Builders of contractors' wash carts need a high-pressure water pump with three plungers, turned by an electric motor through a flexible coupling. It feeds one spray gun all day through the cart's own unloader valve, and must survive the jump in pressure before that valve opens when the gun is shut suddenly. Some builders put the motor on the left and some on the right, and the hoses may leave on either side, so one pump has to suit both. A shaft end that isn't in use must be covered.

Carts are repaired on site. A mechanic must be able to change the water seals and valves without draining the drive's oil, and see the oil level without opening anything. Water that leaks past worn seals must run out and not get into the oil. One person lifts the pump onto the cart.

We expect to sell 6,000 a year.

| Need | Target or limit |
|---|---|
| Delivery at 1,725 rpm | at least 14 l/min |
| Working pressure | 130 bar, continuous |
| Water supply | mains up to 4 bar, up to 60 °C |
| Life of the drive at full load | 3,000 h |
| Size, with feet and guard | 260 x 260 x 180 mm high |
| Mass, without oil | at most 8.5 kg |
| Coupling | 16.5 mm shaft with 5 mm key, axis 95 mm above the deck |
| Hose threads (ASME B1.20.1) | 1/2 NPT in, 3/8 NPT out |
| Deck holes | four for M8, 89 mm apart along the shaft, 90 to 115 mm across it |
| Factory cost | at most 150 dollars |

## Design

**From the spray gun back to the crank**

Fourteen litres a minute at 1,725 rpm is 8.1 cm³ a turn. Allowing a tenth for losses, I need 9.0. Three 18 mm plungers with a 12.7 mm stroke sweep 3 x 254.5 mm² x 12.7 mm = 9.7 cm³, or 16.7 l/min.

Pressure jumps when the gun shuts, until the cart's unloader opens, so I size everything but the bearings' life for 152 bar, 17% above working pressure. Each plunger then pushes back with 15.2 x 254.5 = 3,870 N. With the throws 120 degrees apart, two plungers deliver together for half of every turn.

A wobble-plate pump would be compact, but its shaft enters opposite the head, so it can only be driven from one end. A crankshaft lying across the plungers comes out on both sides, with the same keyed end on each. That settles the layout.

The plungers stand 30 mm apart and the bearing centres 51.5 mm either side of the middle one. The worst bearing load is (0.79 + 0.50) x 3,870 = 5.0 kN. Averaged over a turn by the cube rule at 130 bar, it is 2.92 kN. A 6305 ball bearing, rated at 22.5 kN, gives (22.5 / 2.92)³ million turns, or 4,400 hours. The next size down, a 6205 at 14 kN, gives about 1,060 hours and fails. So do fatter plungers on a shorter stroke: at 22 mm the force rises 1.49 times, and the 6305 falls to about 1,300 hours.

The crankshaft is forged 42CrMo4 with hardened, ground running surfaces. Its widest collar sweeps 24.4 mm from the axis, so it passes through the 62 mm bearing bore and the crankcase can be one piece. The covers leave the shaft 0.3 mm of end float, so heat can't load the balls endways.

**Side thrust stays in the oil**

A 59 mm rod on a 6.35 mm throw leans 6.2 degrees and pushes sideways with 3,870 x 6.35 / 58.7 = 420 N. If the plunger took that, the water seals would be its bearing. I put a crosshead between them: a round brass skirt, 24 mm across, sliding in the crankcase. It has 23 mm of length between its chamfers, so the thrust is 420 / (24 x 23) = 0.76 MPa. The skirt travels from 41.2 to 78.4 mm ahead of the crank axis, inside a bore that runs from 40.9 to 81.

The rod's eye swings inside the skirt on a hardened 12 mm pin pressed into both walls. Pressing it in spreads the open end, so the skirt is turned with 0.1 mm of taper there.

Rods and caps are die-cast A380 and run directly on the steel. The cost aim decides this, since it saves six bushes a pump. The crankpin's 14.4 mm land bears 3,870 / (28 x 14.4) = 9.6 MPa. The small end bears 3,870 / (12 x 12) = 27 MPa, which is high for a plain aluminium eye. Oil holes sit on the unloaded side of both.

**Water one side, oil the other**

The plungers are solid alumina, bought ground and polished, and slide through stationary nitrile seals. A fabric-backed U-cup holds the pressure. What seeps past collects in a brass seal case and returns to the inlet through a drilling, so the second U-cup holds only inlet pressure.

The front seal pushes its case back with 15.2 x 198 mm² = 3.0 kN. A moulded sleeve carries that into the crankcase. I choose glass-filled PPS for it because it has to stay stiff in 60 °C water.

The head stands on eight legs, 8.5 mm clear of the crankcase at its back plate, so leaks run out in the open. A slinger on each rod throws water off before it reaches the oil seal. Removing eight M8 screws frees the head and the water seals, while the oil seals stay in the crankcase.

Together, plunger and seal forces pull on the head with 6.9 kN a cylinder. Two cylinders at once make 13.8 kN, or 1.7 kN a screw on average. Two of the legs end in pilots that centre the seals on the crosshead bores.

**Valves a mechanic can reach**

The discharge valves stand upright, with their plugs 65.5 mm above the axis. Suction valves hung below in the same way would leave only 29.5 mm over the deck, too little to get a socket on and draw the plug. I lay them forward instead. That costs length, which the 260 mm limit allows.

All six valves are alike: a lapped stainless disc on a lapped seat, a light spring, and an acetal cage that stops the lift at 2.5 mm. Each sits under its own plug.

Both galleries run right through the head, with a port at each end. A plug closes the unused inlet, and a relief valve the unused outlet. The 13 mm inlet gallery keeps the water to 2.1 m/s and leaves 3 mm of brass under the suction pockets.

**Six thousand a year**

At this volume dies pay for themselves. Crankcase and covers are die-cast A380 and painted. An iron crankcase would weigh 2.6 times as much and use up the mass limit. Casting asks for draft, even walls and 0.5 mm of stock on machined faces.

The head and valve plugs are hot-forged CW617N brass. The forging die asks for blends and a stepped parting through both port axes, and every passage must be reached by a straight drill. Brass goes only where there is pressure, threads or sliding, which serves cost too.

Seal cases, seats and plunger rods are turned from bar. Slingers and discs are stamped, and sleeves and cages are moulded. Bearings, seals, screws, plungers, relief valve and sight glass are bought.

Two bent 3 mm steel rails set the axis at 95 mm. Their slots are 34 mm long, so the pump can slide into line with the motor. A drawn steel cone, held by two cover screws, guards the spare shaft end and fits either side.

**Order of assembly**

1. Pin each rod into its crosshead and slide the pair in from the rear.
2. Push them forward, pass the crankshaft in from the side, then fit bearings and rod caps.
3. Fit bearing covers, guard and rear cover.
4. Press in the rod seals, then add slingers, plungers and sleeves.
5. Load the head with seals, valves, inlet plug and relief valve, slide it over the plungers and tighten it.
6. Add rails, side plug and key, then fill with oil.

**Check against the brief**

- Delivery: to be tested. Swept flow is 16.7 l/min, so 84% volumetric efficiency is enough.
- 130 bar: to be tested. The weakest place is the 3 mm floor of the suction pockets, where I estimate 115 MPa pulsating at 152 bar. That must still be checked against the forged brass's fatigue strength, notches included. An unloader that sticks or opens late could drive the pressure past 152 bar and burst the head beside the operator, so a relief valve stands in the spare outlet port. It is set to 140 bar, 10 above working pressure and 12 below the limit, and has to pass the whole 16.7 l/min. Its tail points down, and a hose, packed with the pump but not in the model, leads the water under the deck, away from operator and motor. Before release, on a cart with the unloader blocked, it must be shown to keep the pressure below 152 bar when the gun is shut suddenly.
- Supply at 4 bar and 60 °C: to be tested on the seals and plastics.
- Drive life: to be tested, for wear of the unbushed rod eyes. By calculation the bearings reach 4,400 h at 130 bar, but only 2,800 h at a steady 152 bar. Eyes that wear out before 3,000 h will need bronze bushes.
- Size: met, 234.5 x 245.5 x 160.5 mm against 260 x 260 x 180. The guard reaches 123.5 mm from the middle and the relief valve opposite 62 + 60 = 122 mm. I allow the valve 60 mm outside its port, and one of up to 260 - 123.5 - 62 = 74.5 mm would still fit, to be checked on the one chosen.
- Mass: met, 7.6 kg of the 8.5 allowed, with rails, guard and relief valve.
- Coupling, hose threads, deck holes, and either-side drive and hoses: met. Both shaft ends are 16.5 mm with a 5 mm keyway, 57 + 38 = 95 mm up. Each gallery is threaded at both ends, 1/2 NPT in and 3/8 NPT out. The slots lie 2 x 44.5 = 89 mm apart and take screws 77 to 127 mm apart across the shaft.
- Covered shaft end, visible oil level, and seals and valves changed without draining: met. The cone is 54 mm deep inside over 43 mm of shaft, the sight glass sits at axis height, and the oil seals stay in when the head comes off. Keeping leaks out of the oil is to be tested.
- Cost: not costed. Parts and assembly must be priced against the 150 dollars before release. Die casting, unbushed rods and six identical valves serve it.

Some weak spots remain. The crosshead has little play left once its pin is pressed in, so the first ones go through a ring gauge. The valve cage fits line to line under its plug, with tolerances yet to be worked out, and its snap ledge is narrow. The wall beside a pilot seat is only 1.6 mm. The filler cap's vent is a plain hole, which a careless jet could find, so it has to become a shielded breather. Nothing but their screws locates the rear cover and the guard. The valve plugs stand so close together that they take only a slim socket, up to 32 mm outside, and no open spanner.

design.py (build123d, millimetres) builds the pieces and their assembly, and ends with product, the parts list, where each made piece names the folder of its shop programs. Its other words: bodies: what moves as one, the first standing still; joins: how the copies of a body hold; joints: a tree, each at 0 in the pose drawn; stops: copies that meet at the end of a range; loops: pins that close a linkage; springs: their two ends; order: each copy with the way it comes from, and how far; show: about six seconds of the product at work; yearly: how many are made in a year; spec: the ratings, loads, sizes and flows of such a product; aside: pushed off its place meanwhile; tolerances: datums, sizes and fits that matter, by piece. Part 1 of 2:

FILE: design.py
"""Triplex plunger pump: bore 18, stroke 12.7, 16 l/min at 1725 rpm, 152 bar."""
from functools import cache
from math import asin, cos, degrees, radians, sin, sqrt, tan

from build123d import *


# Crankcase and head have their origin on the crank axis; x runs toward the head.
AXIS_H = 95
PITCH = 30
CYLINDERS = (-PITCH, 0, PITCH)
SIDES = (-1, 1)
STOCK = 0.5  # on the machined faces of die castings
DRAFT = 1.5
LEAD_IN, SEAL_ANGLE = 0.5, 30  # chamfer of the bores that a seal is pushed into, and its angle for lip seals

# Drive
THROW, ROD_L = 6.35, 59
PHASES = (120, 0, 240)
CRANKPIN_D, CRANKPIN_W, COLLAR_D, CHEEK_D, CHEEK_T, SHOULDER_D = 28, 18, 36, 44, 3, 34
RELIEF_R, RELIEF_DEPTH = 1, 0.4
JOURNAL_D, BEARING_D, BEARING_W, BEARING_Y = 25, 62, 17, 43  # ball bearing 6305
BALL_D, BALL_CIRCLE_D = 11.5, 43.5
BEARING_BORE, COVER_SPIGOT_D = BEARING_D, BEARING_D - 0.06  # J7: the outer rings push in by hand, and the covers locate them
JOURNAL_END, SEAL_TRACK_D, SEAL_TRACK_END, END_D, SHAFT_END, CENTRE_D = 60.5, 24, 78.5, 16.5, 111.5, 5  # the bearings pass clear over the seal tracks
KEY, KEY_L, KEY_AT, KEYWAY_W, KEYWAY_DEPTH = 5, 24, 97, 4.98, 3  # 5 x 5 parallel key in a P9 keyway
PLAY, TIGHT, BEARING_FIT = 0.05, 0.03, 0.01  # off a running shaft, onto a pressed pin, onto a bearing seat
BIG_END_R, ROD_W, EYE_W, EYE_R = 19, 17.6, 12, 9
SHANK_AT, SHANK_R, WINDOW_W, WINDOW_END = 20.5, 8, 4, 47  # the shank clears the cheeks, and swings inside the crosshead
CAP_SCREW_AT, LUG_R, LUG_H, CAP_SEAT, CAP_HOLE_D, CAP_SPOT_D = 18.5, 6, 14, 13.5, 5.5, 12
REGISTERS, REGISTER_H, REGISTER_PLAY, REGISTER_TOLERANCE = (-22, 23), 2, 0.03, 0.012  # the cap's two lips close on the rod, one way round only
CAP_OIL_D, EYE_OIL_D = 5.5, 3  # oil holes, on the unloaded side of both bearings
PIN_D, PIN_L, EYE_HOLE_D = 12, 20, 12.06
GUIDE_D, GUIDE_X, GUIDE_WALL, GUIDE_MOUTH = 24, 40, 4, 1.5  # the crosshead's skirt stays inside the bore over the whole stroke
SKIRT_END, CROSSHEAD_END, LAND_D, LAND_END, SPIGOT_D, SPIGOT_L, SPIGOT_PLAY = -11.5, 13, 14, 38.5, 10, 5, 0.05  # from the pin
RECESS_W, RECESS_H, RECESS_R, RECESS_END, SKIRT_CHAMFER = EYE_W + 0.8, 20, 4.5, EYE_R + 0.5, 0.5  # the rod's eye lies inside the full-round skirt
SKIRT_PLAY, SKIRT_TAPER = 0.09, 0.1  # before plating; the skirt narrows behind the pin, where pressing the pin in spreads it again
SLINGER_D, SLINGER_T, WASHER_T, WASHER_HOLE_D, WASHER_SLIT = 22, 0.5, 1, 10.2, 2
PLUNGER_D, PLUNGER_L, PLUNGER_HOLE_D, PLUNGER_SOCKET, GLAND_D, GLAND_DEPTH = 18, 43, 6.2, 4, 9.7, 1.2
PLUNGER_AT = LAND_END + SLINGER_T + WASHER_T
STUD_D, STUD_L, STUD_THREAD, STUD_FLANGE_D, STUD_FLANGE_T, STUD_AF, STUD_HEAD_H = 6, 52, 18, 12, 1.2, 10, 4.5

# Tapped holes: diameter, pitch, depth of thread
COVER_TAP, EAR_TAP, HEAD_TAP, SIDE_TAP = (6, 1, 13), (6, 1, 11.5), (8, 1.25, 19), (10, 1, 9)
PLUG_TAP, STUD_TAP, CAP_TAP = (22, 1.5, 14.5), (STUD_D, 1, 15), (5, 0.8, LUG_H)
INLET_TAP, OUTLET_TAP = (21.22, 1.814, 15), (17.05, 1.411, 13)  # 1/2 NPT and 3/8 NPT to ASME B1.20.1, with the gauge plane at the port's face
PIPE_TAPER, PIPE_DRILLS, HAND_TIGHT = 1 / 16, {INLET_TAP: 18, OUTLET_TAP: 14.5}, {INLET_TAP: 8.13, OUTLET_TAP: 6.1}
GAUGE_TAP, DRAIN_TAP = (26.44, 1.814, 7), (13.16, 1.337, 12)  # G3/4 and G1/4

# Crankcase
WALL = 5
REAR_X, KNEE_X, BROW_X, BULKHEAD_X, NOSE_X, NOSE_FLOOR_X, JOINT_X = -40, 54, 94.5, 80.5, 86, 87, 106.5
CASE_Y, SIDE_Z, ROOF_Y, REAR_Z, KNEE_Z, BROW_Z = 52.5, 28, 35.5, 46, 43, 26
BOSS_SIDE, BOSS_CORNER, BOSS_Y, COVER_SCREW_PITCH = 72, 6.5, 64.5, 54
LIGHTENING_R, LIGHTENING = 2.5, [(19, 31, 18), (31, 19, 15)]  # cored holes in the corners of the bearing bosses: x, z, depth
REAR_SCREW_Y, REAR_SCREW_Z, EAR_R, EAR_END_X = 46, 39, 5.5, -24
HEAD_SCREW_Z, POST_R, NOSE_Z, NOSE_POCKET_D, NOSE_DRAIN_W = 17.5, 7, 20.5, 30.5, 13
HEAD_SCREWS = [((i - 1.5) * PITCH, s * HEAD_SCREW_Z) for s in SIDES for i in range(4)]
PILOTS = HEAD_SCREWS[1], HEAD_SCREWS[-2]  # two legs of the head enter the nose, and centre the seals on the crosshead bores
PILOT_D, PILOT_L, PILOT_DEPTH, PILOT_PLAY, PILOT_CHAMFER = 10.5, 2, 2.5, 0.04, 0.4
REAR_SCREWS = [(a * REAR_SCREW_Y, b * REAR_SCREW_Z) for a in SIDES for b in SIDES]
COVER_SCREWS = [(a * COVER_SCREW_PITCH / 2, b * COVER_SCREW_PITCH / 2) for a in SIDES for b in SIDES]
ROD_SEAL_D, ROD_SEAL_W = 26, 6
FILLER_X, FILLER_Y, FILLER_D, FILLER_Z, FILLER_DEPTH = 60, -15, 30, 52, 23
SIDE_PLUG_X, SIDE_PLUG_Y, SIDE_PLUG_Z, SIDE_SPOT_D = 75, -49.5, -11.5, 15
SIDE_PLUG = Location(Plane.XZ) * Pos(SIDE_PLUG_X, SIDE_PLUG_Z, -SIDE_PLUG_Y)
GATE_X, GATE_W, GATE_T, GATE_Y = 58, 36, 4, 52.5  # what is left of the gate on the far wall
OILWAY_D, OILWAY_L = 8, 89  # feeds and vents the three crosshead bores
FOOT_HOLES, FOOT_HOLE_Z, FOOT_HOLE_D = (-22, 78), -66, 9
FOOT_MID = sum(FOOT_HOLES) / 2
FOOT_L, FOOT_Y, FOOT_Z, ARCH_L, ARCH_Z = 119, 27, -75, 48, -50
FOOT_POCKET_L, FOOT_POCKET_W, FOOT_RIB = 12, 43, 3.5
LABEL_DEPTH, LABEL_T, TYPE_LABEL_X, TYPE_LABEL, OVAL_LABEL_X, OVAL_LABEL = 0.4, 0.2, -27, (10, 42), 0, (27, 49)
ROOF = Plane((0, 0, REAR_Z + (KNEE_Z - REAR_Z) * REAR_X / (REAR_X - KNEE_X)), x_dir=(KNEE_X - REAR_X, 0, KNEE_Z - REAR_Z), z_dir=(REAR_Z - KNEE_Z, 0, KNEE_X - REAR_X))

# Covers, cap, protector and rails
COVER_T, COVER_HOLE_D, COVER_SCREW_L, HUB_D, HUB_H = 4, 6.6, 13.7, 41, 7
END_FLOAT = 0.15  # between each cover and its bearing
COVER_SPIGOT_L, COVER_SPIGOT_BORE = BOSS_Y - BEARING_Y - BEARING_W - END_FLOAT, 54
SHAFT_SEAL_D, SHAFT_SEAL_W, SHAFT_SEAL_AT, SHAFT_HOLE_D = 35, 7, -2, 28
GROOVE_W, GROOVE_DEPTH, COVER_GROOVE_AT = 2.2, 1.2, -3  # for O-rings of 1.5 cord
REAR_RING_INSET, REAR_GROOVE_W, REAR_GROOVE_DEPTH = 3, 2.8, 1.5
GAUGE_H, DRAIN_H = GAUGE_TAP[2], DRAIN_TAP[2]  # bosses, tapped through
GAUGE_BOSS_D, DRAIN_Z, DRAIN_BOSS_D, DRAIN_GLAND_D, DRAIN_GLAND_DEPTH = 36, -33, 24, 18.5, 1.55
FILLER_AF, FILLER_H, FILLER_DOME, FILLER_WALL, FILLER_BORE_D, VENT_D = 30, 7.5, 2, 2.5, 15, 2.5
CONE_T, CONE_H, CONE_BASE_D, CONE_TIP_D, CONE_TIP_R, CONE_ROOT_R, CONE_FLANGE_W, CONE_EAR_R = 1, 55, 47.5, 29, 4, 3, 63, 7
CONE_EAR_AT, CONE_EAR_ANGLE = COVER_SCREW_PITCH / sqrt(2), 25
RAIL_L, RAIL_W, RAIL_T, RAIL_BEND_R, RAIL_CORNER_R, RAIL_Y, RAIL_TOP_Z = 154, 30, 3, 3, 3, 25, -57
RAIL_H, RAIL_HOLE_H = AXIS_H + RAIL_TOP_Z, AXIS_H + FOOT_HOLE_Z
SLOT_L, SLOT_W, SLOT_X, SLOT_Y = 34, 9, 51, 19.5

# Head
BACK_X, SCREW_SEAT_X, DOME_X, WEB_X, FRONT_X, TOP_Z, PORT_Y = 115, 156, 160, 154, 165, 55, 62
INLET_X, INLET_Z, INLET_BOSS_D, OUTLET_X, OUTLET_Z, OUTLET_BOSS_D = 124, -38, 30, 144, 35, 25
BARREL_R, SUCTION_Z, DOME_R, STEP_Z, SPOT_D, HEAD_HOLE_D = 16.5, -35, 18, -6, 14.5, 8.4
PLATE_Y, PLATE_Z, PORT_CHAMFER, FORGE_STOCK = 53.8, 26.3, 0.8, 1
INLET_GALLERY_D, OUTLET_GALLERY_D, THROAT_D, RISER_DEPTH = 13, 10, 11, 84
CASE_BORE_D, CASE_SEAT_X, PACKING_D, HP_SEAL_W, LP_SEAL_W, SEAL_ROOM, CHAMBER_D, CHAMBER_END_X = 27, 126, 24, 6, 5, 0.5, 21, 154
SEEP_D, SEEP_X, SEEP_ANGLE, SEEP_L = 3, 123, 20, 19  # returns seepage to the inlet
CASE_L, CASE_COLLAR_D, CASE_COLLAR_L, CASE_HOLE_D, CASE_GROOVE_AT, CASE_CHANNEL_W, CASE_DRAIN_D = 16.5, 29, 3, 18.4, 7, 3, 2.5
SLEEVE_L, SLEEVE_FOOT_D, SLEEVE_WALL, SLEEVE_LIP_D, SLEEVE_NOTCH = 24, 29.8, 2.5, 19, 5
STACK_ROOM = 0.25  # the head lands on its legs, never on the seal stack; pressure keeps each case back on its retainer
CASE_X = NOSE_FLOOR_X + SLEEVE_L
CASE_SHOULDER, PACKING_END_X = CASE_SEAT_X - STACK_ROOM - CASE_X, CASE_X + CASE_L + HP_SEAL_W + SEAL_ROOM

# Valves: heights are from the floor of the pocket
POCKET_D, POCKET_DEPTH, MOUTH_D, MOUTH_DEPTH = PLUG_TAP[0] - PLUG_TAP[1], 31.5, 23.5, 3.5
PLUG_AF, PLUG_H, PLUG_FLANGE_D, PLUG_FLANGE_T, PLUG_DISH_D, PLUG_DISH_DEPTH = 24, 10.5, 29.5, 4, 14, 6
PLUG_L, NECK_D = 12, 19.5
SEAT_BORE_D, SEAT_BORE_H, SEAT_FOOT_D, SEAT_FOOT_H, SEAT_FLANGE_H, SEAT_NOSE_D, SEAT_H = 18.5, 4, 15.3, 2.7, 4.7, 15.6, 7.2
SEAT_LEAD_L, SEAT_LEAD_ANGLE = 1.2, 20  # the foot enters its O-ring over this lead-in (ISO 3601-2), its edges rounded by tumbling
DISC_D, DISC_T, LAP, DISC_PILOT_D, DISC_PILOT_H, LIFT = 14.6, 2.4, 0.1, 8, 0.8, 2.5
SNAP_GROOVE_D, SNAP_GROOVE_W, BARB, CAGE_FOOT_H, CAGE_SLIT = 14.8, 1.5, 0.3, 1.3, 4
CAGE_STOP_H = SEAT_H - SEAT_FLANGE_H + DISC_T + DISC_PILOT_H + LIFT
CAGE_D, CAGE_H, CAGE_TOP_T, CAGE_TOP_D, CAGE_LEG_W, CAGE_POST_D = 19.6, POCKET_DEPTH - PLUG_L - SEAT_FLANGE_H, 2, 13, 3, 7.5
SPRING_D, SPRING_WIRE, SPRING_FREE = 9.6, 0.6, 13
SPRING_L = SEAT_FLANGE_H + CAGE_H - CAGE_TOP_T - SEAT_H - DISC_T

UP = (Align.CENTER, Align.CENTER, Align.MIN)
DOWN = (Align.CENTER, Align.CENTER, Align.MAX)


def slope(angle):
    return tan(radians(angle))


def turned(*points, blends=()):
    """A solid about Z from its half section of (radius, z); blends are (corner, radius)."""
    with BuildPart() as part:
        with BuildSketch(Plane.XZ) as section:
            Polygon(*points, align=None)
            for corner, radius in blends:
                fillet(section.vertices().sort_by_distance(points[corner])[0], radius)
        revolve(axis=Axis.Z)
    return part.part


def ring(outside, inside, height):
    return turned((inside / 2, 0), (outside / 2, 0), (outside / 2, height), (inside / 2, height))


def drilled(d, depth):
    return turned((0, 0), (d / 2, 0), (d / 2, -depth), (0, -depth - d / 2 * slope(20)))


def lead_in(d, angle=45):
    """The chamfer at the mouth of a bore that runs down from z = 0."""
    depth = 2 * LEAD_IN / slope(angle)
    return turned((0, 0), (d / 2 + LEAD_IN, 0), (d / 2 - LEAD_IN, -depth), (0, -depth))


def drill_for(tap):
    """Diameter and depth of the tap drill."""
    d, pitch, depth = tap
    return PIPE_DRILLS.get(tap, round(d - pitch + 0.01, 1)), depth + 2 * pitch


def tapped(tap):
    return drilled(*drill_for(tap)).fuse(Solid.make_cylinder(tap[0] / 2, tap[2], Plane.XY.offset(-tap[2])))


def pipe_thread(tap, top, bottom):
    """The cone of a taper pipe thread between two heights; z = 0 is its gauge plane."""
    return turned((0, top), *[((tap[0] + z * PIPE_TAPER) / 2, z) for z in (top, bottom)], (0, bottom))


def core_pin(d, depth, draft=DRAFT):
    """A tapered core that is d across at the machined face, z = 0."""
    return turned((0, 2 * STOCK), (d / 2 + 2 * STOCK * slope(draft), 2 * STOCK), (d / 2 - depth * slope(draft), -depth), (0, -depth))


def doubled(half):
    """An outline from its right half."""
    return [*half, *[(-u, -v) for u, v in half]]


def side_plane(side, y):
    return Plane((0, side * y, 0), x_dir=(1, 0, 0), z_dir=(0, side, 0))


def rear_plane(x):
    return Plane((x, 0, 0), x_dir=(0, -1, 0), z_dir=(-1, 0, 0))


# ---------------------------------------------------------------- crankcase
def case_outline(inset=0, rise=0):
    """The section of the crankcase at its rear face; rise runs the slanted sides on past the roof."""
    side = CASE_Y - SIDE_Z * slope(1)
    y, z = ROOF_Y - rise * (side - ROOF_Y) / (REAR_Z - SIDE_Z), REAR_Z + rise
    with BuildSketch() as outline:
        Polygon(*doubled([(y, -z), (side, -SIDE_Z), (CASE_Y, 0), (side, SIDE_Z), (y, z)]), align=None)
        if inset:
            offset(amount=-inset, kind=Kind.INTERSECTION)
    return outline.sketch


def case_hull(inset, start, end):
    """The eight-sided body, or with an inset the room in it."""
    top = [(REAR_X - 10, REAR_Z + 10 * (REAR_Z - KNEE_Z) / (KNEE_X - REAR_X)), (KNEE_X, KNEE_Z), (BROW_X, BROW_Z), (BROW_X + 2, 0)]
    with BuildPart() as hull:
        with BuildSketch(Plane.YZ.offset(start)):
            add(case_outline(inset, 3))
        extrude(amount=end - start, taper=1.1)
        with BuildSketch(Plane.XZ):
            Polygon(*[(x, -z) for x, z in top], *top[-2::-1], align=None)
            if inset:
                offset(amount=-inset, kind=Kind.INTERSECTION)
        extrude(amount=CASE_Y + 1, both=True, mode=Mode.INTERSECT)
    return hull.part


def ear_outline():
    """The four lugs for the rear screws."""
    with BuildSketch() as ears:
        with Locations(*REAR_SCREWS):
            Circle(EAR_R)
        for a in SIDES:
            for b in SIDES:
                foot = REAR_SCREW_Z - 13
                corners = [(REAR_SCREW_Y + EAR_R + 0.25, foot), (REAR_SCREW_Y + EAR_R, REAR_SCREW_Z), (REAR_SCREW_Y - EAR_R, REAR_SCREW_Z), (REAR_SCREW_Y - EAR_R, foot)]
                Polygon(*[(a * y, b * z) for y, z in corners][::a * b], align=None)
    return ears.sketch


def boss_outline():
    """The bearing boss and its cover: a square with cut corners."""
    h, c = BOSS_SIDE / 2, BOSS_SIDE / 2 - BOSS_CORNER
    with BuildSketch() as outline:
        Polygon(*doubled([(c, -h), (h, -c), (h + c * slope(1), 0), (h, c), (c, h)]), align=None)
    return outline.sketch


def nose_outline():
    y = HEAD_SCREWS[-1][0]
    with BuildSketch() as outline:
        side = y + POST_R
        Polygon(*doubled([(y, -NOSE_Z), (side, -HEAD_SCREW_Z), (side + HEAD_SCREW_Z * slope(DRAFT), 0), (side, HEAD_SCREW_Z), (y, NOSE_Z)]), align=None)
        with Locations(*HEAD_SCREWS):
            Circle(POST_R)
    return outline.sketch


def feet():
    """A hollow skirt, arched between the two bolts; a cross wall on each side of a bolt takes its squeeze."""
    top = Plane((FOOT_MID, 0, -BROW_Z), x_dir=(1, 0, 0), z_dir=(0, 0, -1))
    with BuildPart() as skirt:
        with BuildSketch(top):
            RectangleRounded(FOOT_L + 1, 2 * FOOT_Y + 1, 2.5)
        extrude(amount=-FOOT_Z - BROW_Z, taper=1)
        with BuildSketch(Plane.XY.offset(FOOT_Z)):
            with Locations(*[(x, 0) for x in FOOT_HOLES]):
                RectangleRounded(FOOT_POCKET_L, FOOT_POCKET_W, 3)
            with Locations((FOOT_MID, 0)):
                RectangleRounded(FOOT_HOLES[1] - FOOT_HOLES[0] - FOOT_POCKET_L - 2 * FOOT_RIB, FOOT_POCKET_W, 3)
        extrude(amount=-FOOT_Z - BROW_Z, taper=DRAFT, mode=Mode.SUBTRACT)
        with BuildSketch(Plane.XZ):
            with Locations((FOOT_MID, FOOT_Z)):
                Trapezoid(ARCH_L + 2 * (RAIL_TOP_Z - FOOT_Z), ARCH_Z - FOOT_Z, 45, align=(Align.CENTER, Align.MIN))
        extrude(amount=CASE_Y, both=True, mode=Mode.SUBTRACT)
    return skirt.part


@cache
def case_room():
    """What the rear core leaves hollow: the oil room round the three crosshead guides."""
    with BuildPart() as room:
        add(case_hull(WALL, REAR_X - 2 * STOCK, BULKHEAD_X))
        fillet([e for e in room.edges() if REAR_X < e.center().X < BULKHEAD_X - 1 and abs(e.center().Z) > 10], 2)
        with BuildSketch(Plane.YZ.offset(BULKHEAD_X)):
            with Locations(*[(y, 0) for y in CYLINDERS]):
                Circle(GUIDE_D / 2 + GUIDE_WALL)
            Rectangle(2 * CASE_Y, 16)
        extrude(amount=GUIDE_X - BULKHEAD_X, taper=DRAFT, mode=Mode.SUBTRACT)
        with Locations(*[Plane.YZ.offset(GUIDE_X) * Pos(y, 0) for y in CYLINDERS]):  # chamfered mouths
            Cone(GUIDE_D / 2 + 0.9, GUIDE_D / 2 + 0.9 - GUIDE_MOUTH, GUIDE_MOUTH, align=UP)
        with BuildSketch(Plane.YZ.offset(BULKHEAD_X)):  # pad for the side plug
            with Locations((-CASE_Y + 7, SIDE_PLUG_Z + 1)):
                RectangleRounded(17, 17, 3)
        extrude(amount=SIDE_PLUG_X - 7.5 - BULKHEAD_X, taper=3, mode=Mode.SUBTRACT)
        with BuildPart():  # pockets that thin the brow, between the screw posts
            with BuildSketch(Plane.YZ.offset(BULKHEAD_X)):
                with Locations(*[(y, s * (NOSE_Z + 5.5)) for y in CYLINDERS for s in SIDES]):
                    RectangleRounded(23, 12, 3)
            extrude(amount=7, taper=4)
            add(case_hull(WALL, REAR_X - 2 * STOCK, BROW_X), mode=Mode.INTERSECT)
    return room.part


@cache
def nose_core():
    """What the front core leaves hollow: the drained nose, the guide bores and the screw holes."""
    with BuildPart() as core:
        with BuildSketch(Plane.YZ.offset(JOINT_X + 2 * STOCK)):
            with Locations(*[(y, 0) for y in CYLINDERS]):
                Circle(NOSE_POCKET_D / 2 + 1)
            Rectangle(2 * PITCH, 18)
        extrude(amount=NOSE_FLOOR_X - JOINT_X - STOCK, taper=2)
        with BuildSketch(Plane.YZ.offset(JOINT_X + 2 * STOCK)):
            Rectangle(NOSE_DRAIN_W, NOSE_Z + 2, align=(Align.CENTER, Align.MAX))
        extrude(amount=BROW_X + 2 - JOINT_X, taper=3)
        with Locations(*[Plane.YZ.offset(NOSE_FLOOR_X) * Pos(y, 0) for y in CYLINDERS]):
            add([core_pin(ROD_SEAL_D - STOCK, ROD_SEAL_W - STOCK), core_pin(GUIDE_D - 0.3, NOSE_FLOOR_X - GUIDE_X - GUIDE_MOUTH, 0.8)])
        with Locations(*[Plane.YZ.offset(JOINT_X) * Pos(at) for at in HEAD_SCREWS]):
            add(core_pin(6.3, 21.3, 2.1))
    return core.part


def boss_cores(side):
    pins = [core_pin(BEARING_D - STOCK, 27, 2), *[Pos(at) * core_pin(4.5, 15, 2.5) for at in COVER_SCREWS]]
    for u, v, depth in LIGHTENING:  # chamfered at the mouth
        pin = turned((0, 2 * STOCK), (LIGHTENING_R + 1.3, 2 * STOCK), (LIGHTENING_R, -STOCK), (LIGHTENING_R - 0.8, -depth), (0, -depth))
        pins += [Pos(a * u, b * v) * pin for a in SIDES for b in SIDES]
    return [side_plane(side, BOSS_Y) * pin for pin in pins] + [SIDE_PLUG * Pos(0, 0, 1) * core_pin(8.6, 10, 2.5)] * (side < 0)


def ear_cores():
    return [rear_plane(REAR_X) * Pos(at) * core_pin(4.5, 13.3, 2.7) for at in REAR_SCREWS]

def label_outline(oval, margin=0):
    with BuildSketch() as outline:
        if oval:
            Ellipse(OVAL_LABEL[0] / 2 + margin, OVAL_LABEL[1] / 2 + margin)
        else:
            RectangleRounded(TYPE_LABEL[0] + 2 * margin, TYPE_LABEL[1] + 2 * margin, 1 + margin)
    return outline.sketch

@cache
def crankcase_casting():
    with BuildPart() as case:
        add(case_hull(0, REAR_X - STOCK, BROW_X + 3))
        fillet([e for e in case.edges() if e.center().X > REAR_X and abs(e.center().Z) > SIDE_Z + 2], 3.5)
        fillet([e for e in case.edges().filter_by(Axis.Y) if abs(e.center().X - BROW_X) < 0.1], 1.5)  # brow
        with BuildSketch(Plane.XZ):  # bearing bosses
            add(boss_outline())
        extrude(amount=BOSS_Y + STOCK, both=True)
        fillet(case.edges(Select.NEW), 1.5)
        with Locations((FILLER_X, FILLER_Y, FILLER_Z + STOCK)):  # filler neck
            Cone(FILLER_D / 2 + 22 * slope(DRAFT), FILLER_D / 2, 22, align=DOWN)
        fillet(case.edges(Select.NEW), 2)
        with BuildPart():  # lugs for the rear screws
            with BuildSketch(Plane.YZ.offset(REAR_X - STOCK)):
                add(ear_outline())
            extrude(amount=20)
            for s in SIDES:
                split(bisect_by=Plane((EAR_END_X, 0, s * REAR_SCREW_Z), z_dir=(1, 0, s * slope(15))), keep=Keep.BOTTOM)
        with BuildPart():  # nose
            with BuildSketch(Plane.YZ.offset(NOSE_X - 5)):
                add(nose_outline())
            extrude(amount=JOINT_X + STOCK - NOSE_X + 5)
            for a in SIDES:
                for b in SIDES:
                    split(bisect_by=Plane((NOSE_X, a * CASE_Y, 0), z_dir=(-0.7, a, b * slope(2))), keep=Keep.BOTTOM)
        add(feet())
        with BuildSketch(Plane((GATE_X, GATE_Y, 0), x_dir=(1, 0, 0), z_dir=(0, 1, 0))):
            Rectangle(GATE_W, GATE_T)
        extrude(amount=-4)
        with BuildSketch(ROOF):  # seats of the labels
            for x, oval in ((TYPE_LABEL_X, False), (OVAL_LABEL_X, True)):
                with Locations((x, 0)):
                    add(label_outline(oval, 1))
        extrude(amount=-LABEL_DEPTH, dir=(0, 0, 1), mode=Mode.SUBTRACT)
        add([case_room(), nose_core()], mode=Mode.SUBTRACT)
        add([*boss_cores(-1), *boss_cores(1), *ear_cores()], mode=Mode.SUBTRACT)
        with Locations((FILLER_X, FILLER_Y, FILLER_Z)):
            add(core_pin(POCKET_D - STOCK, 24, 2), mode=Mode.SUBTRACT)
    return case.part


def make_crankcase():
    with BuildPart() as case:
        add(crankcase_casting())
        for face in (rear_plane(REAR_X), Plane.YZ.offset(JOINT_X), Plane.XY.offset(FILLER_Z), side_plane(-1, BOSS_Y), side_plane(1, BOSS_Y)):
            split(bisect_by=face, keep=Keep.BOTTOM)
        with Locations(Plane.XZ):
            Cylinder(BEARING_BORE / 2, 2 * BOSS_Y, mode=Mode.SUBTRACT)
            with Locations(*[(x, FOOT_HOLE_Z) for x in FOOT_HOLES]):
                Cylinder(FOOT_HOLE_D / 2, 2 * BOSS_Y, mode=Mode.SUBTRACT)
        with Locations(*[side_plane(s, BOSS_Y) for s in SIDES]):
            add(lead_in(BEARING_BORE), mode=Mode.SUBTRACT)
        with Locations(*[side_plane(s, BOSS_Y) * Pos(at) for s in SIDES for at in COVER_SCREWS]):
            add(tapped(COVER_TAP), mode=Mode.SUBTRACT)
        with Locations(*[rear_plane(REAR_X) * Pos(at) for at in REAR_SCREWS]):
            add(tapped(EAR_TAP), mode=Mode.SUBTRACT)
        with Locations(*[Plane.YZ.offset(JOINT_X) * Pos(at) for at in HEAD_SCREWS]):
            add(tapped(HEAD_TAP), mode=Mode.SUBTRACT)
        with Locations(*[Plane.YZ.offset(JOINT_X) * Pos(at) for at in PILOTS]):
            Cylinder(PILOT_D / 2, PILOT_DEPTH, align=DOWN, mode=Mode.SUBTRACT)
        with Locations(*[Plane.YZ.offset(NOSE_FLOOR_X) * Pos(y, 0) for y in CYLINDERS]):
            Cylinder(NOSE_POCKET_D / 2, 2, align=UP, mode=Mode.SUBTRACT)
            add(lead_in(ROD_SEAL_D, SEAL_ANGLE), mode=Mode.SUBTRACT)
            Cylinder(ROD_SEAL_D / 2, ROD_SEAL_W, align=DOWN, mode=Mode.SUBTRACT)
            Cylinder(GUIDE_D / 2, NOSE_FLOOR_X - GUIDE_X + 1, align=DOWN, mode=Mode.SUBTRACT)
        with Locations((FILLER_X, FILLER_Y, FILLER_Z)):
            add(lead_in(MOUTH_D), mode=Mode.SUBTRACT)
            Cylinder(MOUTH_D / 2, MOUTH_DEPTH, align=DOWN, mode=Mode.SUBTRACT)
            Cylinder(PLUG_TAP[0] / 2, PLUG_TAP[2], align=DOWN, mode=Mode.SUBTRACT)
            Cylinder(POCKET_D / 2, FILLER_DEPTH, align=DOWN, mode=Mode.SUBTRACT)
        with Locations(SIDE_PLUG):
            Cylinder(SIDE_SPOT_D / 2, 5, align=UP, mode=Mode.SUBTRACT)
            add([tapped(SIDE_TAP), drilled(OILWAY_D, OILWAY_L)], mode=Mode.SUBTRACT)
        with Locations(*[(FOOT_MID, s * (RAIL_Y + 5), RAIL_TOP_Z) for s in SIDES]):  # seats of the rails
            Box(RAIL_L, 10, RAIL_H, align=DOWN, mode=Mode.SUBTRACT)
    return case.part


@cache
def bearing_cover_casting():
    with BuildPart() as cover:
        with BuildSketch(Plane.XY.offset(-STOCK)):
            add(boss_outline())
        extrude(amount=COVER_T + STOCK, taper=2)
        spigot, seal = BEARING_D / 2 + STOCK, SHAFT_SEAL_D / 2 - STOCK
        end, lip = -COVER_SPIGOT_L - STOCK, SHAFT_SEAL_AT + SHAFT_SEAL_W - STOCK
        add(turned((0, 1), (HUB_D / 2 + 0.2, 1), (HUB_D / 2, HUB_H), (0, HUB_H)))
        add(turned((0, 0), (0, SHAFT_SEAL_AT), (HUB_D / 2, SHAFT_SEAL_AT), (HUB_D / 2 + 1, 0)))
        add(turned((COVER_SPIGOT_BORE / 2 - 0.4, 0), (COVER_SPIGOT_BORE / 2, end), (spigot - 0.2, end), (spigot, 0)))
        add(turned((0, end), (seal + 0.3, end), (seal - 0.2, lip), (SHAFT_HOLE_D / 2 + 0.1, lip), (SHAFT_HOLE_D / 2 - 0.1, HUB_H + 1), (0, HUB_H + 1)), mode=Mode.SUBTRACT)
        with Locations(*COVER_SCREWS):
            add(cored_hole(), mode=Mode.SUBTRACT)
    return cover.part


def cored_hole():
    """The cast clearance hole of a cover screw."""
    return turned((0, -1), (COVER_HOLE_D / 2 + 0.3, -1), (COVER_HOLE_D / 2 - 0.05, COVER_T + 1), (0, COVER_T + 1))


def make_bearing_cover():
    r, groove = COVER_SPIGOT_D / 2, BEARING_D / 2 - GROOVE_DEPTH
    with BuildPart() as cover:
        add(bearing_cover_casting())
        add(turned((COVER_SPIGOT_BORE / 2 - 1, -6), (BOSS_SIDE, -6), (BOSS_SIDE, 0), (r, 0), (r, COVER_GROOVE_AT + GROOVE_W), (groove, COVER_GROOVE_AT + GROOVE_W), (groove, COVER_GROOVE_AT),
                   (r, COVER_GROOVE_AT), (r, 0.5 - COVER_SPIGOT_L), (r - 0.5, -COVER_SPIGOT_L), (COVER_SPIGOT_BORE / 2 - 1, -COVER_SPIGOT_L)), mode=Mode.SUBTRACT)
        with Locations((0, 0, SHAFT_SEAL_AT)):
            Cylinder(SHAFT_SEAL_D / 2, SHAFT_SEAL_W, align=UP, mode=Mode.SUBTRACT)
            add(lead_in(SHAFT_SEAL_D, SEAL_ANGLE), rotation=(180, 0, 0), mode=Mode.SUBTRACT)
    return cover.part


def groove_outline(width):
    """The track of the rear cover's O-ring."""
    with BuildSketch() as track:
        for side, mode in ((1, Mode.ADD), (-1, Mode.SUBTRACT)):
            with BuildSketch(mode=mode) as edge:
                add(case_outline(REAR_RING_INSET - side * width / 2))
                fillet([v for v in edge.vertices() if abs(v.Y) > 1], 6 + side * width / 2)
    return track.sketch


@cache
def rear_cover_casting():
    with BuildPart() as cover:
        with BuildSketch(Plane.XY.offset(-STOCK)):
            add([case_outline(), ear_outline()])
        extrude(amount=COVER_T + STOCK, taper=2)
        with Locations(*[(0, z, COVER_T) for z in (-18, -9, 0, 9, 18, 27)]):  # cooling ribs
            Wedge(2 * ROOF_Y + 4, 2, 3, 0.5, 0.5, 2 * ROOF_Y + 3.5, 2.5, rotation=(90, 0, 0), align=(Align.CENTER, Align.MIN, Align.CENTER))
        for z, d, tap in ((0, GAUGE_BOSS_D, GAUGE_TAP), (DRAIN_Z, DRAIN_BOSS_D, DRAIN_TAP)):
            with Locations((0, z)):
                add(turned((0, 1), (d / 2 + 0.3, 1), (d / 2, tap[2] + STOCK), (0, tap[2] + STOCK)))
                with Locations(Rot(180, 0, 0)):
                    add(core_pin(drill_for(tap)[0] - STOCK, tap[2] + 1, 3), mode=Mode.SUBTRACT)
        with BuildSketch(Plane.XY.offset(REAR_GROOVE_DEPTH)):
            add(groove_outline(REAR_GROOVE_W))
        extrude(amount=-REAR_GROOVE_DEPTH - 1, mode=Mode.SUBTRACT)
        with Locations(*REAR_SCREWS):
            add(cored_hole(), mode=Mode.SUBTRACT)
    return cover.part


def make_rear_cover():
    with BuildPart() as cover:
        add(rear_cover_casting())
        split(bisect_by=Plane.XY, keep=Keep.TOP)
        split(bisect_by=Plane.XY.offset(DRAIN_H), keep=Keep.BOTTOM)
        with Locations((0, 0, GAUGE_H)):
            Cylinder(GAUGE_BOSS_D / 2 + 1, 1, align=UP, mode=Mode.SUBTRACT)
            Hole(GAUGE_TAP[0] / 2)
        with Locations((0, DRAIN_Z, DRAIN_H)):
            CounterBoreHole(DRAIN_TAP[0] / 2, DRAIN_GLAND_D / 2, DRAIN_GLAND_DEPTH)
    return cover.part


def filler_cap_moulding():
    """PA6; a hollow hexagon with a domed top and a vent, on a plain stem."""
    corner, stem, under = FILLER_AF / sqrt(3), PLUG_TAP[0] / 2 + 0.2, FILLER_H - FILLER_WALL
    with BuildPart() as cap:
        with BuildSketch():
            RegularPolygon(corner, 6)
        extrude(amount=FILLER_H + FILLER_DOME, taper=1)
        with BuildSketch(Plane.XZ):
            with BuildLine():
                Polyline((0, FILLER_H + FILLER_DOME), (0, 0), (corner + 1, 0), (corner + 1, FILLER_H - 2), (FILLER_AF / 2 - 0.4, FILLER_H))
                TangentArc((0, FILLER_H + FILLER_DOME), (FILLER_AF / 2 - 0.4, FILLER_H), tangent=(1, 0))
            make_face()
        revolve(axis=Axis.Z, mode=Mode.INTERSECT)
        add(turned((0, -PLUG_L), (stem, -PLUG_L), (stem + 0.2, 0), (0, 0)))
        add(turned((stem + 0.2, 0), (stem + 2, 0), (stem + 1.8, under - 1), (stem + 0.4, under - 1)), mode=Mode.SUBTRACT)
        add(turned((0, -PLUG_L), (FILLER_BORE_D / 2 + 0.4, -PLUG_L), (FILLER_BORE_D / 2, under + 1.5), (VENT_D / 2 + 0.1, under + FILLER_DOME), (VENT_D / 2, FILLER_H + FILLER_DOME + 1), (0, FILLER_H + FILLER_DOME + 1)), mode=Mode.SUBTRACT)
    return cap.part


def stem_profile():
    """The threaded stem of valve plug and filler cap, from its tip to the neck for the O-ring."""
    r, neck = PLUG_TAP[0] / 2, NECK_D / 2
    return [(r - 1.2, -PLUG_L), (r, 1.2 - PLUG_L), (r, -MOUTH_DEPTH), (neck, -MOUTH_DEPTH), (neck, 0)]


def make_filler_cap():
    with BuildPart() as cap:
        add(filler_cap_moulding())
        add(turned(*stem_profile(), (FILLER_AF / 2, 0), (FILLER_AF / 2, -PLUG_L)), mode=Mode.SUBTRACT)
    return cap.part


def dished(points, t, radii):
    """Sheet of thickness t about Z, from its underside as (radius, z) and the radii of its bends on that side."""
    with BuildPart() as part:
        with BuildSketch(Plane.XZ):
            with BuildLine():
                FilletPolyline(*points, radius=radii)
                offset(amount=t, side=Side.LEFT)
            make_face()
        revolve(axis=Axis.Z)
    return part.part


def protector_shell(rim):
    base, tip = CONE_BASE_D / 2 - CONE_T, CONE_TIP_D / 2 - CONE_T
    return dished([(0, CONE_H - CONE_T), (tip, CONE_H - CONE_T), (base, 0), (rim, 0)], CONE_T, [CONE_TIP_R - CONE_T, CONE_ROOT_R + CONE_T])


def make_protector():
    tip = (CONE_EAR_AT + CONE_EAR_R * cos(radians(CONE_EAR_ANGLE)), CONE_EAR_R * sin(radians(CONE_EAR_ANGLE)))
    with BuildPart() as cone:
        add(protector_shell(CONE_EAR_AT + CONE_EAR_R + 1))
        with BuildSketch():
            with BuildLine():
                ThreePointArc(tip, (0, CONE_FLANGE_W / 2), (-tip[0], tip[1]))
                ThreePointArc(tip, (CONE_EAR_AT + CONE_EAR_R, 0), (tip[0], -tip[1]))
                add([e.rotate(Axis.Z, 180) for e in edges()])
            make_face()
            with Locations((-CONE_EAR_AT, 0), (CONE_EAR_AT, 0)):
                Circle(COVER_HOLE_D / 2, mode=Mode.SUBTRACT)
        extrude(amount=CONE_H, mode=Mode.INTERSECT)
    return cone.part


def make_rail():
    """The back of the upright leg is y = 0; the foot points to -y."""
    with BuildPart() as rail:
        with BuildSketch(Plane.YZ) as section:
            Polygon((0, 0), (0, RAIL_H), (-RAIL_T, RAIL_H), (-RAIL_T, RAIL_T), (-RAIL_W, RAIL_T), (-RAIL_W, 0), align=None)
            fillet(section.vertices().sort_by_distance((0, 0))[0], RAIL_BEND_R + RAIL_T)
            fillet(section.vertices().sort_by_distance((-RAIL_T, RAIL_T))[0], RAIL_BEND_R)
        extrude(amount=RAIL_L / 2, both=True)
        fillet(rail.edges().filter_by(Axis.Z).group_by(Axis.Y)[0] + rail.edges().filter_by(Axis.Y).group_by(Axis.Z)[-1], RAIL_CORNER_R)
        with BuildSketch():
            with Locations(*[(s * SLOT_X, -SLOT_Y) for s in SIDES]):
                SlotOverall(SLOT_L, SLOT_W)
        extrude(amount=RAIL_T, mode=Mode.SUBTRACT)
        with Locations(*[Plane.XZ * Pos(x - FOOT_MID, RAIL_HOLE_H) for x in FOOT_HOLES]):
            Cylinder(FOOT_HOLE_D / 2, 4 * RAIL_T, mode=Mode.SUBTRACT)
    return rail.part


def make_label(oval):
    with BuildPart() as label:
        with BuildSketch():
            add(label_outline(oval))
        extrude(amount=LABEL_T)
    return label.part


def make_type_label():
    return make_label(False)


def make_oval_label():
    return make_label(True)


# ---------------------------------------------------------------- drive
def throw_centre(phase):
    return THROW * cos(radians(phase)), THROW * sin(radians(phase))


THROWS = [(-y, throw_centre(phase)) for y, phase in zip(CYLINDERS, PHASES)]  # along the shaft, and off its axis


def shaft_end_profile():
    """Keyed end, seal track, journal, bearing shoulder and cheek."""
    journal, track, end, cheek = (JOURNAL_D + BEARING_FIT) / 2, SEAL_TRACK_D / 2, END_D / 2, PITCH + CRANKPIN_W / 2
    return [(end - 1, SHAFT_END), (end, SHAFT_END - 1), (end, SEAL_TRACK_END + 0.6), (end + 0.6, SEAL_TRACK_END), (track - 1, SEAL_TRACK_END), (track, SEAL_TRACK_END - 2),
            (track, JOURNAL_END + 1.5), (journal, JOURNAL_END), (journal, BEARING_Y + 0.7), (journal + 0.7, BEARING_Y),
            (SHOULDER_D / 2, BEARING_Y), (SHOULDER_D / 2 + 1, cheek + CHEEK_T), (CHEEK_D / 2, cheek + CHEEK_T), (CHEEK_D / 2, cheek)]


def make_crankshaft():
    pin, w, end = (CRANKPIN_D - PLAY) / 2, CRANKPIN_W / 2, END_D / 2
    with BuildPart() as shaft:
        add(turned((0, SHAFT_END - CENTRE_D / 2 / slope(30)), (CENTRE_D / 2, SHAFT_END), *shaft_end_profile(), (0, PITCH + w)))
        with BuildSketch(Plane((0, end - KEYWAY_DEPTH, KEY_AT), x_dir=(0, 0, 1), z_dir=(0, 1, 0))):
            SlotOverall(KEY_L, KEYWAY_W)
        extrude(amount=KEY, mode=Mode.SUBTRACT)
        mirror(about=Plane.XY)
        for z, centre in THROWS:
            with Locations((*centre, z)):
                Cylinder(pin, CRANKPIN_W)
                for s in SIDES:
                    with Locations((0, 0, s * (w - RELIEF_R))):
                        Torus(pin - RELIEF_DEPTH + RELIEF_R, RELIEF_R, mode=Mode.SUBTRACT)
                    if abs(z + s * PITCH) <= PITCH:
                        with Locations((0, 0, s * (w + PITCH / 2) / 2)):
                            Cylinder(COLLAR_D / 2, PITCH / 2 - w)
    return shaft.part


@cache
def rod_casting():
    """The big end's centre is the origin, the small end lies along x and the pins along z."""
    with BuildPart() as rod:
        with BuildSketch():
            Circle(BIG_END_R)
            Polygon((8, 2 - BIG_END_R), (SHANK_AT, -EYE_R), (SHANK_AT + 0.8, 0), (SHANK_AT, EYE_R), (8, BIG_END_R - 2), align=None)
            split(bisect_by=Plane.YZ.offset(-STOCK))
        extrude(amount=ROD_W / 2, both=True)
        with BuildSketch(Plane.YZ.offset(-STOCK)):
            Polygon(*doubled([(0, -ROD_W / 2), (20, 20 * slope(1) - ROD_W / 2), (20, ROD_W / 2 - 20 * slope(1))]), align=None)
        extrude(amount=2 * ROD_L, mode=Mode.INTERSECT)
        add(lugs())
        with BuildPart():  # round shank and ball-shaped eye, between two drafted flats
            with Locations(Plane.YZ.offset(SHANK_AT)):
                Cylinder(SHANK_R, ROD_L - SHANK_AT, align=UP)
            with Locations((ROD_L, 0)):
                Sphere(EYE_R)
            with BuildSketch(Plane.YZ):
                Polygon(*doubled([(0, -EYE_W / 2), (20, 20 * slope(DRAFT) - EYE_W / 2), (20, EYE_W / 2 - 20 * slope(DRAFT))]), align=None)
            extrude(amount=2 * ROD_L, mode=Mode.INTERSECT)
        for y in SIDES:  # a window in the shank
            with BuildSketch(Plane.XZ):
                with Locations(((BIG_END_R + WINDOW_END) / 2, 0)):
                    RectangleRounded(WINDOW_END - BIG_END_R, WINDOW_W, 1.5)
            extrude(amount=y * BIG_END_R, taper=-2, mode=Mode.SUBTRACT)
        add([big_end_core(), eye_core()], mode=Mode.SUBTRACT)
    return rod.part


def lug_outline():
    with BuildSketch() as outline:
        Polygon(*doubled([(0, -LUG_R - 0.5), (CAP_SCREW_AT, -LUG_R), (CAP_SCREW_AT, LUG_R)]), align=None)
        with Locations((-CAP_SCREW_AT, 0), (CAP_SCREW_AT, 0)):
            Circle(LUG_R)
    return outline.sketch


def lugs():
    """The two screw lugs of rod and cap, from the joint face along x."""
    with BuildPart() as part:
        with BuildSketch(Plane.YZ.offset(-STOCK)):
            add(lug_outline())
        extrude(amount=LUG_H + STOCK, taper=DRAFT)
        for s in SIDES:
            split(bisect_by=Plane((LUG_H, s * BIG_END_R / 2, 0), z_dir=(1, s * slope(DRAFT), 0)), keep=Keep.BOTTOM)
    return part.part


def big_end_core():
    """Forms the half bore and the screw holes from the joint face."""
    with BuildPart() as core:
        with Locations((-2 * STOCK, 0)):
            Cylinder(CRANKPIN_D / 2 - STOCK / 2, 2 * ROD_W)
        with Locations(*[rear_plane(0) * Pos(s * CAP_SCREW_AT, 0) for s in SIDES]):
            add(core_pin(3.9, 10, 3))
    return core.part


def eye_core():
    """Forms the pin's hole from one side."""
    return Pos(ROD_L, 0, EYE_W / 2) * core_pin(PIN_D - STOCK, EYE_W + STOCK, 2.5)

def make_rod():
    with BuildPart() as rod:
        add(rod_casting())
        split(bisect_by=Plane.YZ)
        Cylinder(CRANKPIN_D / 2, 2 * ROD_W, mode=Mode.SUBTRACT)
        with Locations((ROD_L, 0)):
            Cylinder(EYE_HOLE_D / 2, 2 * ROD_W, mode=Mode.SUBTRACT)
        with Locations(*[rear_plane(0) * Pos(s * CAP_SCREW_AT, 0) for s in SIDES]):
            Cylinder(CAP_TAP[0] / 2, 2 * LUG_H, align=DOWN, mode=Mode.SUBTRACT)
        with Locations(*[(0, y + s * (LUG_R - REGISTER_PLAY) / 2) for s, y in zip(SIDES, REGISTERS)]):  # steps for the cap's lips
            Box(2 * (REGISTER_H + STOCK), LUG_R, ROD_W, mode=Mode.SUBTRACT)
        with Locations((ROD_L, 0)):
            Cylinder(EYE_OIL_D / 2, 2 * EYE_R, rotation=(0, 90, 0), align=UP, mode=Mode.SUBTRACT)
    return rod.part


@cache
def rod_cap_casting():
    with BuildPart() as cap:
        with BuildSketch():
            with Locations((-1, 0)):
                Circle(BIG_END_R)
            split(bisect_by=Plane.YZ.offset(-STOCK))
        extrude(amount=ROD_W / 2, both=True)
        with BuildSketch(Plane.YZ.offset(-STOCK)):
            Rectangle(3 * BIG_END_R, ROD_W)
        extrude(amount=BIG_END_R + 1, taper=1.2, mode=Mode.INTERSECT)
        add(lugs())
        with BuildSketch(Plane.YZ.offset(-STOCK)):  # lips
            add(lug_outline())
            with Locations((-sum(REGISTERS) / 2, 0)):
                Rectangle(REGISTERS[1] - REGISTERS[0] - 2 * STOCK, ROD_W, mode=Mode.SUBTRACT)
        extrude(amount=STOCK - REGISTER_H, taper=3)
        add(big_end_core(), mode=Mode.SUBTRACT)
    return cap.part


def make_rod_cap():
    with BuildPart() as cap:
        add(rod_cap_casting())
        with Locations((-REGISTER_H, -sum(REGISTERS) / 2)):  # joint face, between the lips
            Box(2 * REGISTER_H, REGISTERS[1] - REGISTERS[0], 2 * ROD_W, mode=Mode.SUBTRACT)
        Cylinder(CRANKPIN_D / 2, 2 * ROD_W, mode=Mode.SUBTRACT)
        Cylinder(CAP_OIL_D / 2, BIG_END_R, rotation=(0, 90, 0), align=UP, mode=Mode.SUBTRACT)
        with Locations(*[Plane.YZ.offset(CAP_SEAT) * Pos(s * CAP_SCREW_AT, 0) for s in SIDES]):
            Cylinder(CAP_HOLE_D / 2, 2 * LUG_H, mode=Mode.SUBTRACT)
            Cylinder(CAP_SPOT_D / 2, 5, align=UP, mode=Mode.SUBTRACT)
    return cap.part


def pin_profile(stock=0):
    r, end, half = (PIN_D + TIGHT) / 2 + stock, PIN_D / 2 - 0.2, PIN_L / 2
    return [(0, half), (end, half), (r, half - 2 * (r - end)), (r, 2 * (r - end) - half), (end, -half), (0, -half)]


def make_crosshead_pin():
    return turned(*pin_profile())


def plunger_rod_profile():
    head, land, spigot, tip = (GUIDE_D - SKIRT_PLAY) / 2, LAND_D / 2, (SPIGOT_D - SPIGOT_PLAY) / 2, LAND_END + SPIGOT_L
    return [(spigot - 0.4, tip), (spigot, tip - 0.4), (spigot, LAND_END), (land - 0.5, LAND_END), (land, LAND_END - 1.5), (land, CROSSHEAD_END), (head - 1, CROSSHEAD_END), (head, CROSSHEAD_END - 1),
            (head, 0), (head - SKIRT_TAPER / 2, SKIRT_END)]


def make_plunger_rod():
    """Along z from the crosshead pin, which lies along x."""
    tip = LAND_END + SPIGOT_L
    with BuildPart() as rod:
        add(turned((0, tip), *plunger_rod_profile(), (0, SKIRT_END)))
        chamfer(rod.edges().group_by(Axis.Z)[0], SKIRT_CHAMFER)
        with BuildSketch(Plane.XY.offset(SKIRT_END)):  # recess for the rod's eye
            RectangleRounded(RECESS_W, RECESS_H, RECESS_R)
        extrude(amount=RECESS_END - SKIRT_END, mode=Mode.SUBTRACT)
        Cylinder(PIN_D / 2, 2 * GUIDE_D, rotation=(0, 90, 0), mode=Mode.SUBTRACT)
        with Locations((0, 0, tip)):
            add(tapped(STUD_TAP), mode=Mode.SUBTRACT)
    return rod.part


def slinger_dish(rim):
    return dished([(0, 0), (PLUNGER_D / 2 + 0.5, 0), (rim, (rim - PLUNGER_D / 2 - 0.5) * slope(30))], SLINGER_T, [1.5])


def make_slinger():
    with BuildPart() as slinger:
        add(slinger_dish(SLINGER_D))
        add(ring(SLINGER_D, WASHER_HOLE_D, 5), mode=Mode.INTERSECT)
    return slinger.part


def make_keyhole_washer():
    with BuildPart() as washer:
        with BuildSketch():
            Circle(PLUNGER_D / 2)
            Circle(WASHER_HOLE_D / 2, mode=Mode.SUBTRACT)
            Rectangle(WASHER_SLIT, PLUNGER_D, align=(Align.CENTER, Align.MIN), mode=Mode.SUBTRACT)
        extrude(amount=WASHER_T)
    return washer.part


def make_plunger():
    """Solid alumina, bought ground and polished."""
    r, hole = PLUNGER_D / 2, PLUNGER_HOLE_D / 2
    return turned((SPIGOT_D / 2, 0), (r - 0.3, 0), (r, 0.3), (r, PLUNGER_L - 1.2), (r - 0.5, PLUNGER_L), (GLAND_D / 2, PLUNGER_L), (GLAND_D / 2, PLUNGER_L - GLAND_DEPTH),
                  (hole, PLUNGER_L - GLAND_DEPTH), (hole, PLUNGER_SOCKET), (SPIGOT_D / 2, PLUNGER_SOCKET))


def make_plunger_retainer():
    with BuildPart() as stud:
        add(turned((0, -STUD_L), (STUD_D / 2 - 0.6, -STUD_L), (STUD_D / 2, 0.6 - STUD_L), (STUD_D / 2, 0), (STUD_FLANGE_D / 2, 0), (STUD_FLANGE_D / 2, STUD_FLANGE_T), (0, STUD_FLANGE_T)))
        with BuildSketch():
            RegularPolygon(STUD_AF / 2, 6, major_radius=False)
        extrude(amount=STUD_HEAD_H)
    return stud.part


# ---------------------------------------------------------------- head
def along_x(y, z, spin=90):
    return Plane.YZ * Pos(y, z) * Rot(0, 0, spin)


@cache
def head_forging():
    reach = PORT_Y + FORGE_STOCK + 1
    with BuildPart() as towers:  # discharge valve towers and the outlet gallery
        with Locations(*[Pos(OUTLET_X, y) * Rot(0, 0, 180) for y in CYLINDERS]):
            add(turned((0, 12), (BARREL_R, 12), (BARREL_R, TOP_Z + FORGE_STOCK + 1), (0, TOP_Z + FORGE_STOCK + 1), blends=[(1, 8)]))
        fillet([e for e in towers.edges() if abs(abs(e.center().Y) - PITCH / 2) < 0.01], 2.5)
        with Locations(Plane.XZ * Pos(OUTLET_X, OUTLET_Z) * Rot(0, 0, -90)):
            r = OUTLET_BOSS_D / 2
            add(turned((0, -reach), (r, -reach), (r, -PITCH), (10, -PITCH), (10, PITCH), (r, PITCH), (r, reach), (0, reach)))
        fillet(towers.edges(Select.NEW), 2)
    with BuildPart() as barrels:  # suction valve barrels and the inlet gallery
        with Locations(*[along_x(y, SUCTION_Z) for y in CYLINDERS]):
            add(turned((0, INLET_X), (BARREL_R + 1.1, INLET_X), (BARREL_R - 0.5, FRONT_X + FORGE_STOCK), (0, FRONT_X + FORGE_STOCK)))
        fillet([e for e in barrels.edges() if abs(abs(e.center().Y) - PITCH / 2) < 0.01], 3)
        gallery = Plane.XZ * Pos(INLET_X, INLET_Z) * Rot(0, 0, 180) * Solid.make_cylinder(INLET_BOSS_D / 2, 2 * reach, Plane.XY.offset(-reach))
        add(gallery.split(Plane.YZ.offset(INLET_X), keep=Keep.TOP))
        fillet([e for e in barrels.edges(Select.NEW) if e.center().X > INLET_X + 0.01], 2.5)
        add(gallery.split(Plane.YZ.offset(INLET_X), keep=Keep.BOTTOM))
    with BuildPart() as head:
        with Locations(*[along_x(y, 0, -90) for y in CYLINDERS]):  # domes over the chambers
            add(turned((0, INLET_X), (DOME_R + 1.2, INLET_X), (DOME_R, DOME_X), (0, DOME_X), blends=[(2, 8)]))
        fillet([e for e in head.edges() if abs(abs(e.center().Y) - PITCH / 2) < 0.01 and e.center().X > INLET_X + 0.01], 3)
        with Locations(*[along_x(y, z, 90 if z > 0 else -90) for y, z in HEAD_SCREWS]):  # screw posts
            add(turned((0, INLET_X), (POST_R + 1, INLET_X), (POST_R - 0.2, DOME_X + 1), (0, DOME_X + 1)))
        fillet([e for e in head.edges(Select.NEW) if e.center().X > INLET_X + 0.01], 1.5)
        add(towers.part)
        fillet(head.edges(Select.NEW), 1.2)
        add(barrels.part)
        with BuildSketch(Plane.YZ.offset(INLET_X)):  # web between domes and barrels
            with Locations((0, -HEAD_SCREW_Z - 3)):
                Rectangle(3 * PITCH - 4, 18)
        extrude(amount=WEB_X - INLET_X, taper=2)
        with BuildSketch(Plane.YZ.offset(WEB_X - 1)):  # ties from the lower posts to the barrels
            with Locations(*[(s * PITCH / 2, -HEAD_SCREW_Z - POST_R) for s in SIDES]):
                Rectangle(16, 10)
        extrude(amount=DOME_X - WEB_X + 1.5, taper=3)
        with BuildSketch(Plane.YZ.offset(INLET_X)):
            with Locations(*[(s * (1.5 * PITCH - 4), -HEAD_SCREW_Z - 5) for s in SIDES]):
                Circle(7)
        extrude(amount=DOME_X - INLET_X + 0.5, taper=3)
        with BuildPart():  # back plate, with the step of the parting in its sides
            with BuildSketch(Plane.YZ.offset(OUTLET_X)):
                RectangleRounded(2 * PLATE_Y, 2 * PLATE_Z, PLATE_Z - HEAD_SCREW_Z)
            extrude(amount=BACK_X - OUTLET_X, taper=2)
            with BuildSketch(Plane.XZ):
                Polygon(*parting_step(), (OUTLET_X, INLET_Z), (INLET_X, INLET_Z), align=None)
            extrude(amount=PORT_Y, both=True, mode=Mode.SUBTRACT)
        with Locations(*[along_x(y, z) for y, z in HEAD_SCREWS]):  # legs that stand on the crankcase
            add(turned((0, JOINT_X - FORGE_STOCK), (POST_R - 0.2, JOINT_X - FORGE_STOCK), (POST_R + 0.15, BACK_X), (0, BACK_X)))
        with Locations(*[along_x(y, z) * Pos(0, 0, JOINT_X - FORGE_STOCK) for y, z in PILOTS]):
            Cone(POST_R - 0.5, POST_R - 0.2, PILOT_L, align=DOWN)
        with Locations(along_x(0, OUTLET_Z)):  # round pad on the middle tower
            add(turned((0, OUTLET_X), (5.5, OUTLET_X), (4.5, OUTLET_X + BARREL_R + 0.3), (0, OUTLET_X + BARREL_R + 0.3)))
    return head.part


def parting_step():
    return [(INLET_X, STEP_Z - (OUTLET_X - INLET_X) * slope(3)), (OUTLET_X, STEP_Z)]


VALVES = [Plane((OUTLET_X, y, TOP_Z)) for y in CYLINDERS] + [Plane.YZ.offset(FRONT_X).shift_origin((FRONT_X, y, SUCTION_Z)) for y in CYLINDERS]  # mouths: discharge, then suction
PORTS = [(INLET_X, INLET_Z, INLET_BOSS_D, INLET_TAP, INLET_GALLERY_D), (OUTLET_X, OUTLET_Z, OUTLET_BOSS_D, OUTLET_TAP, OUTLET_GALLERY_D)]
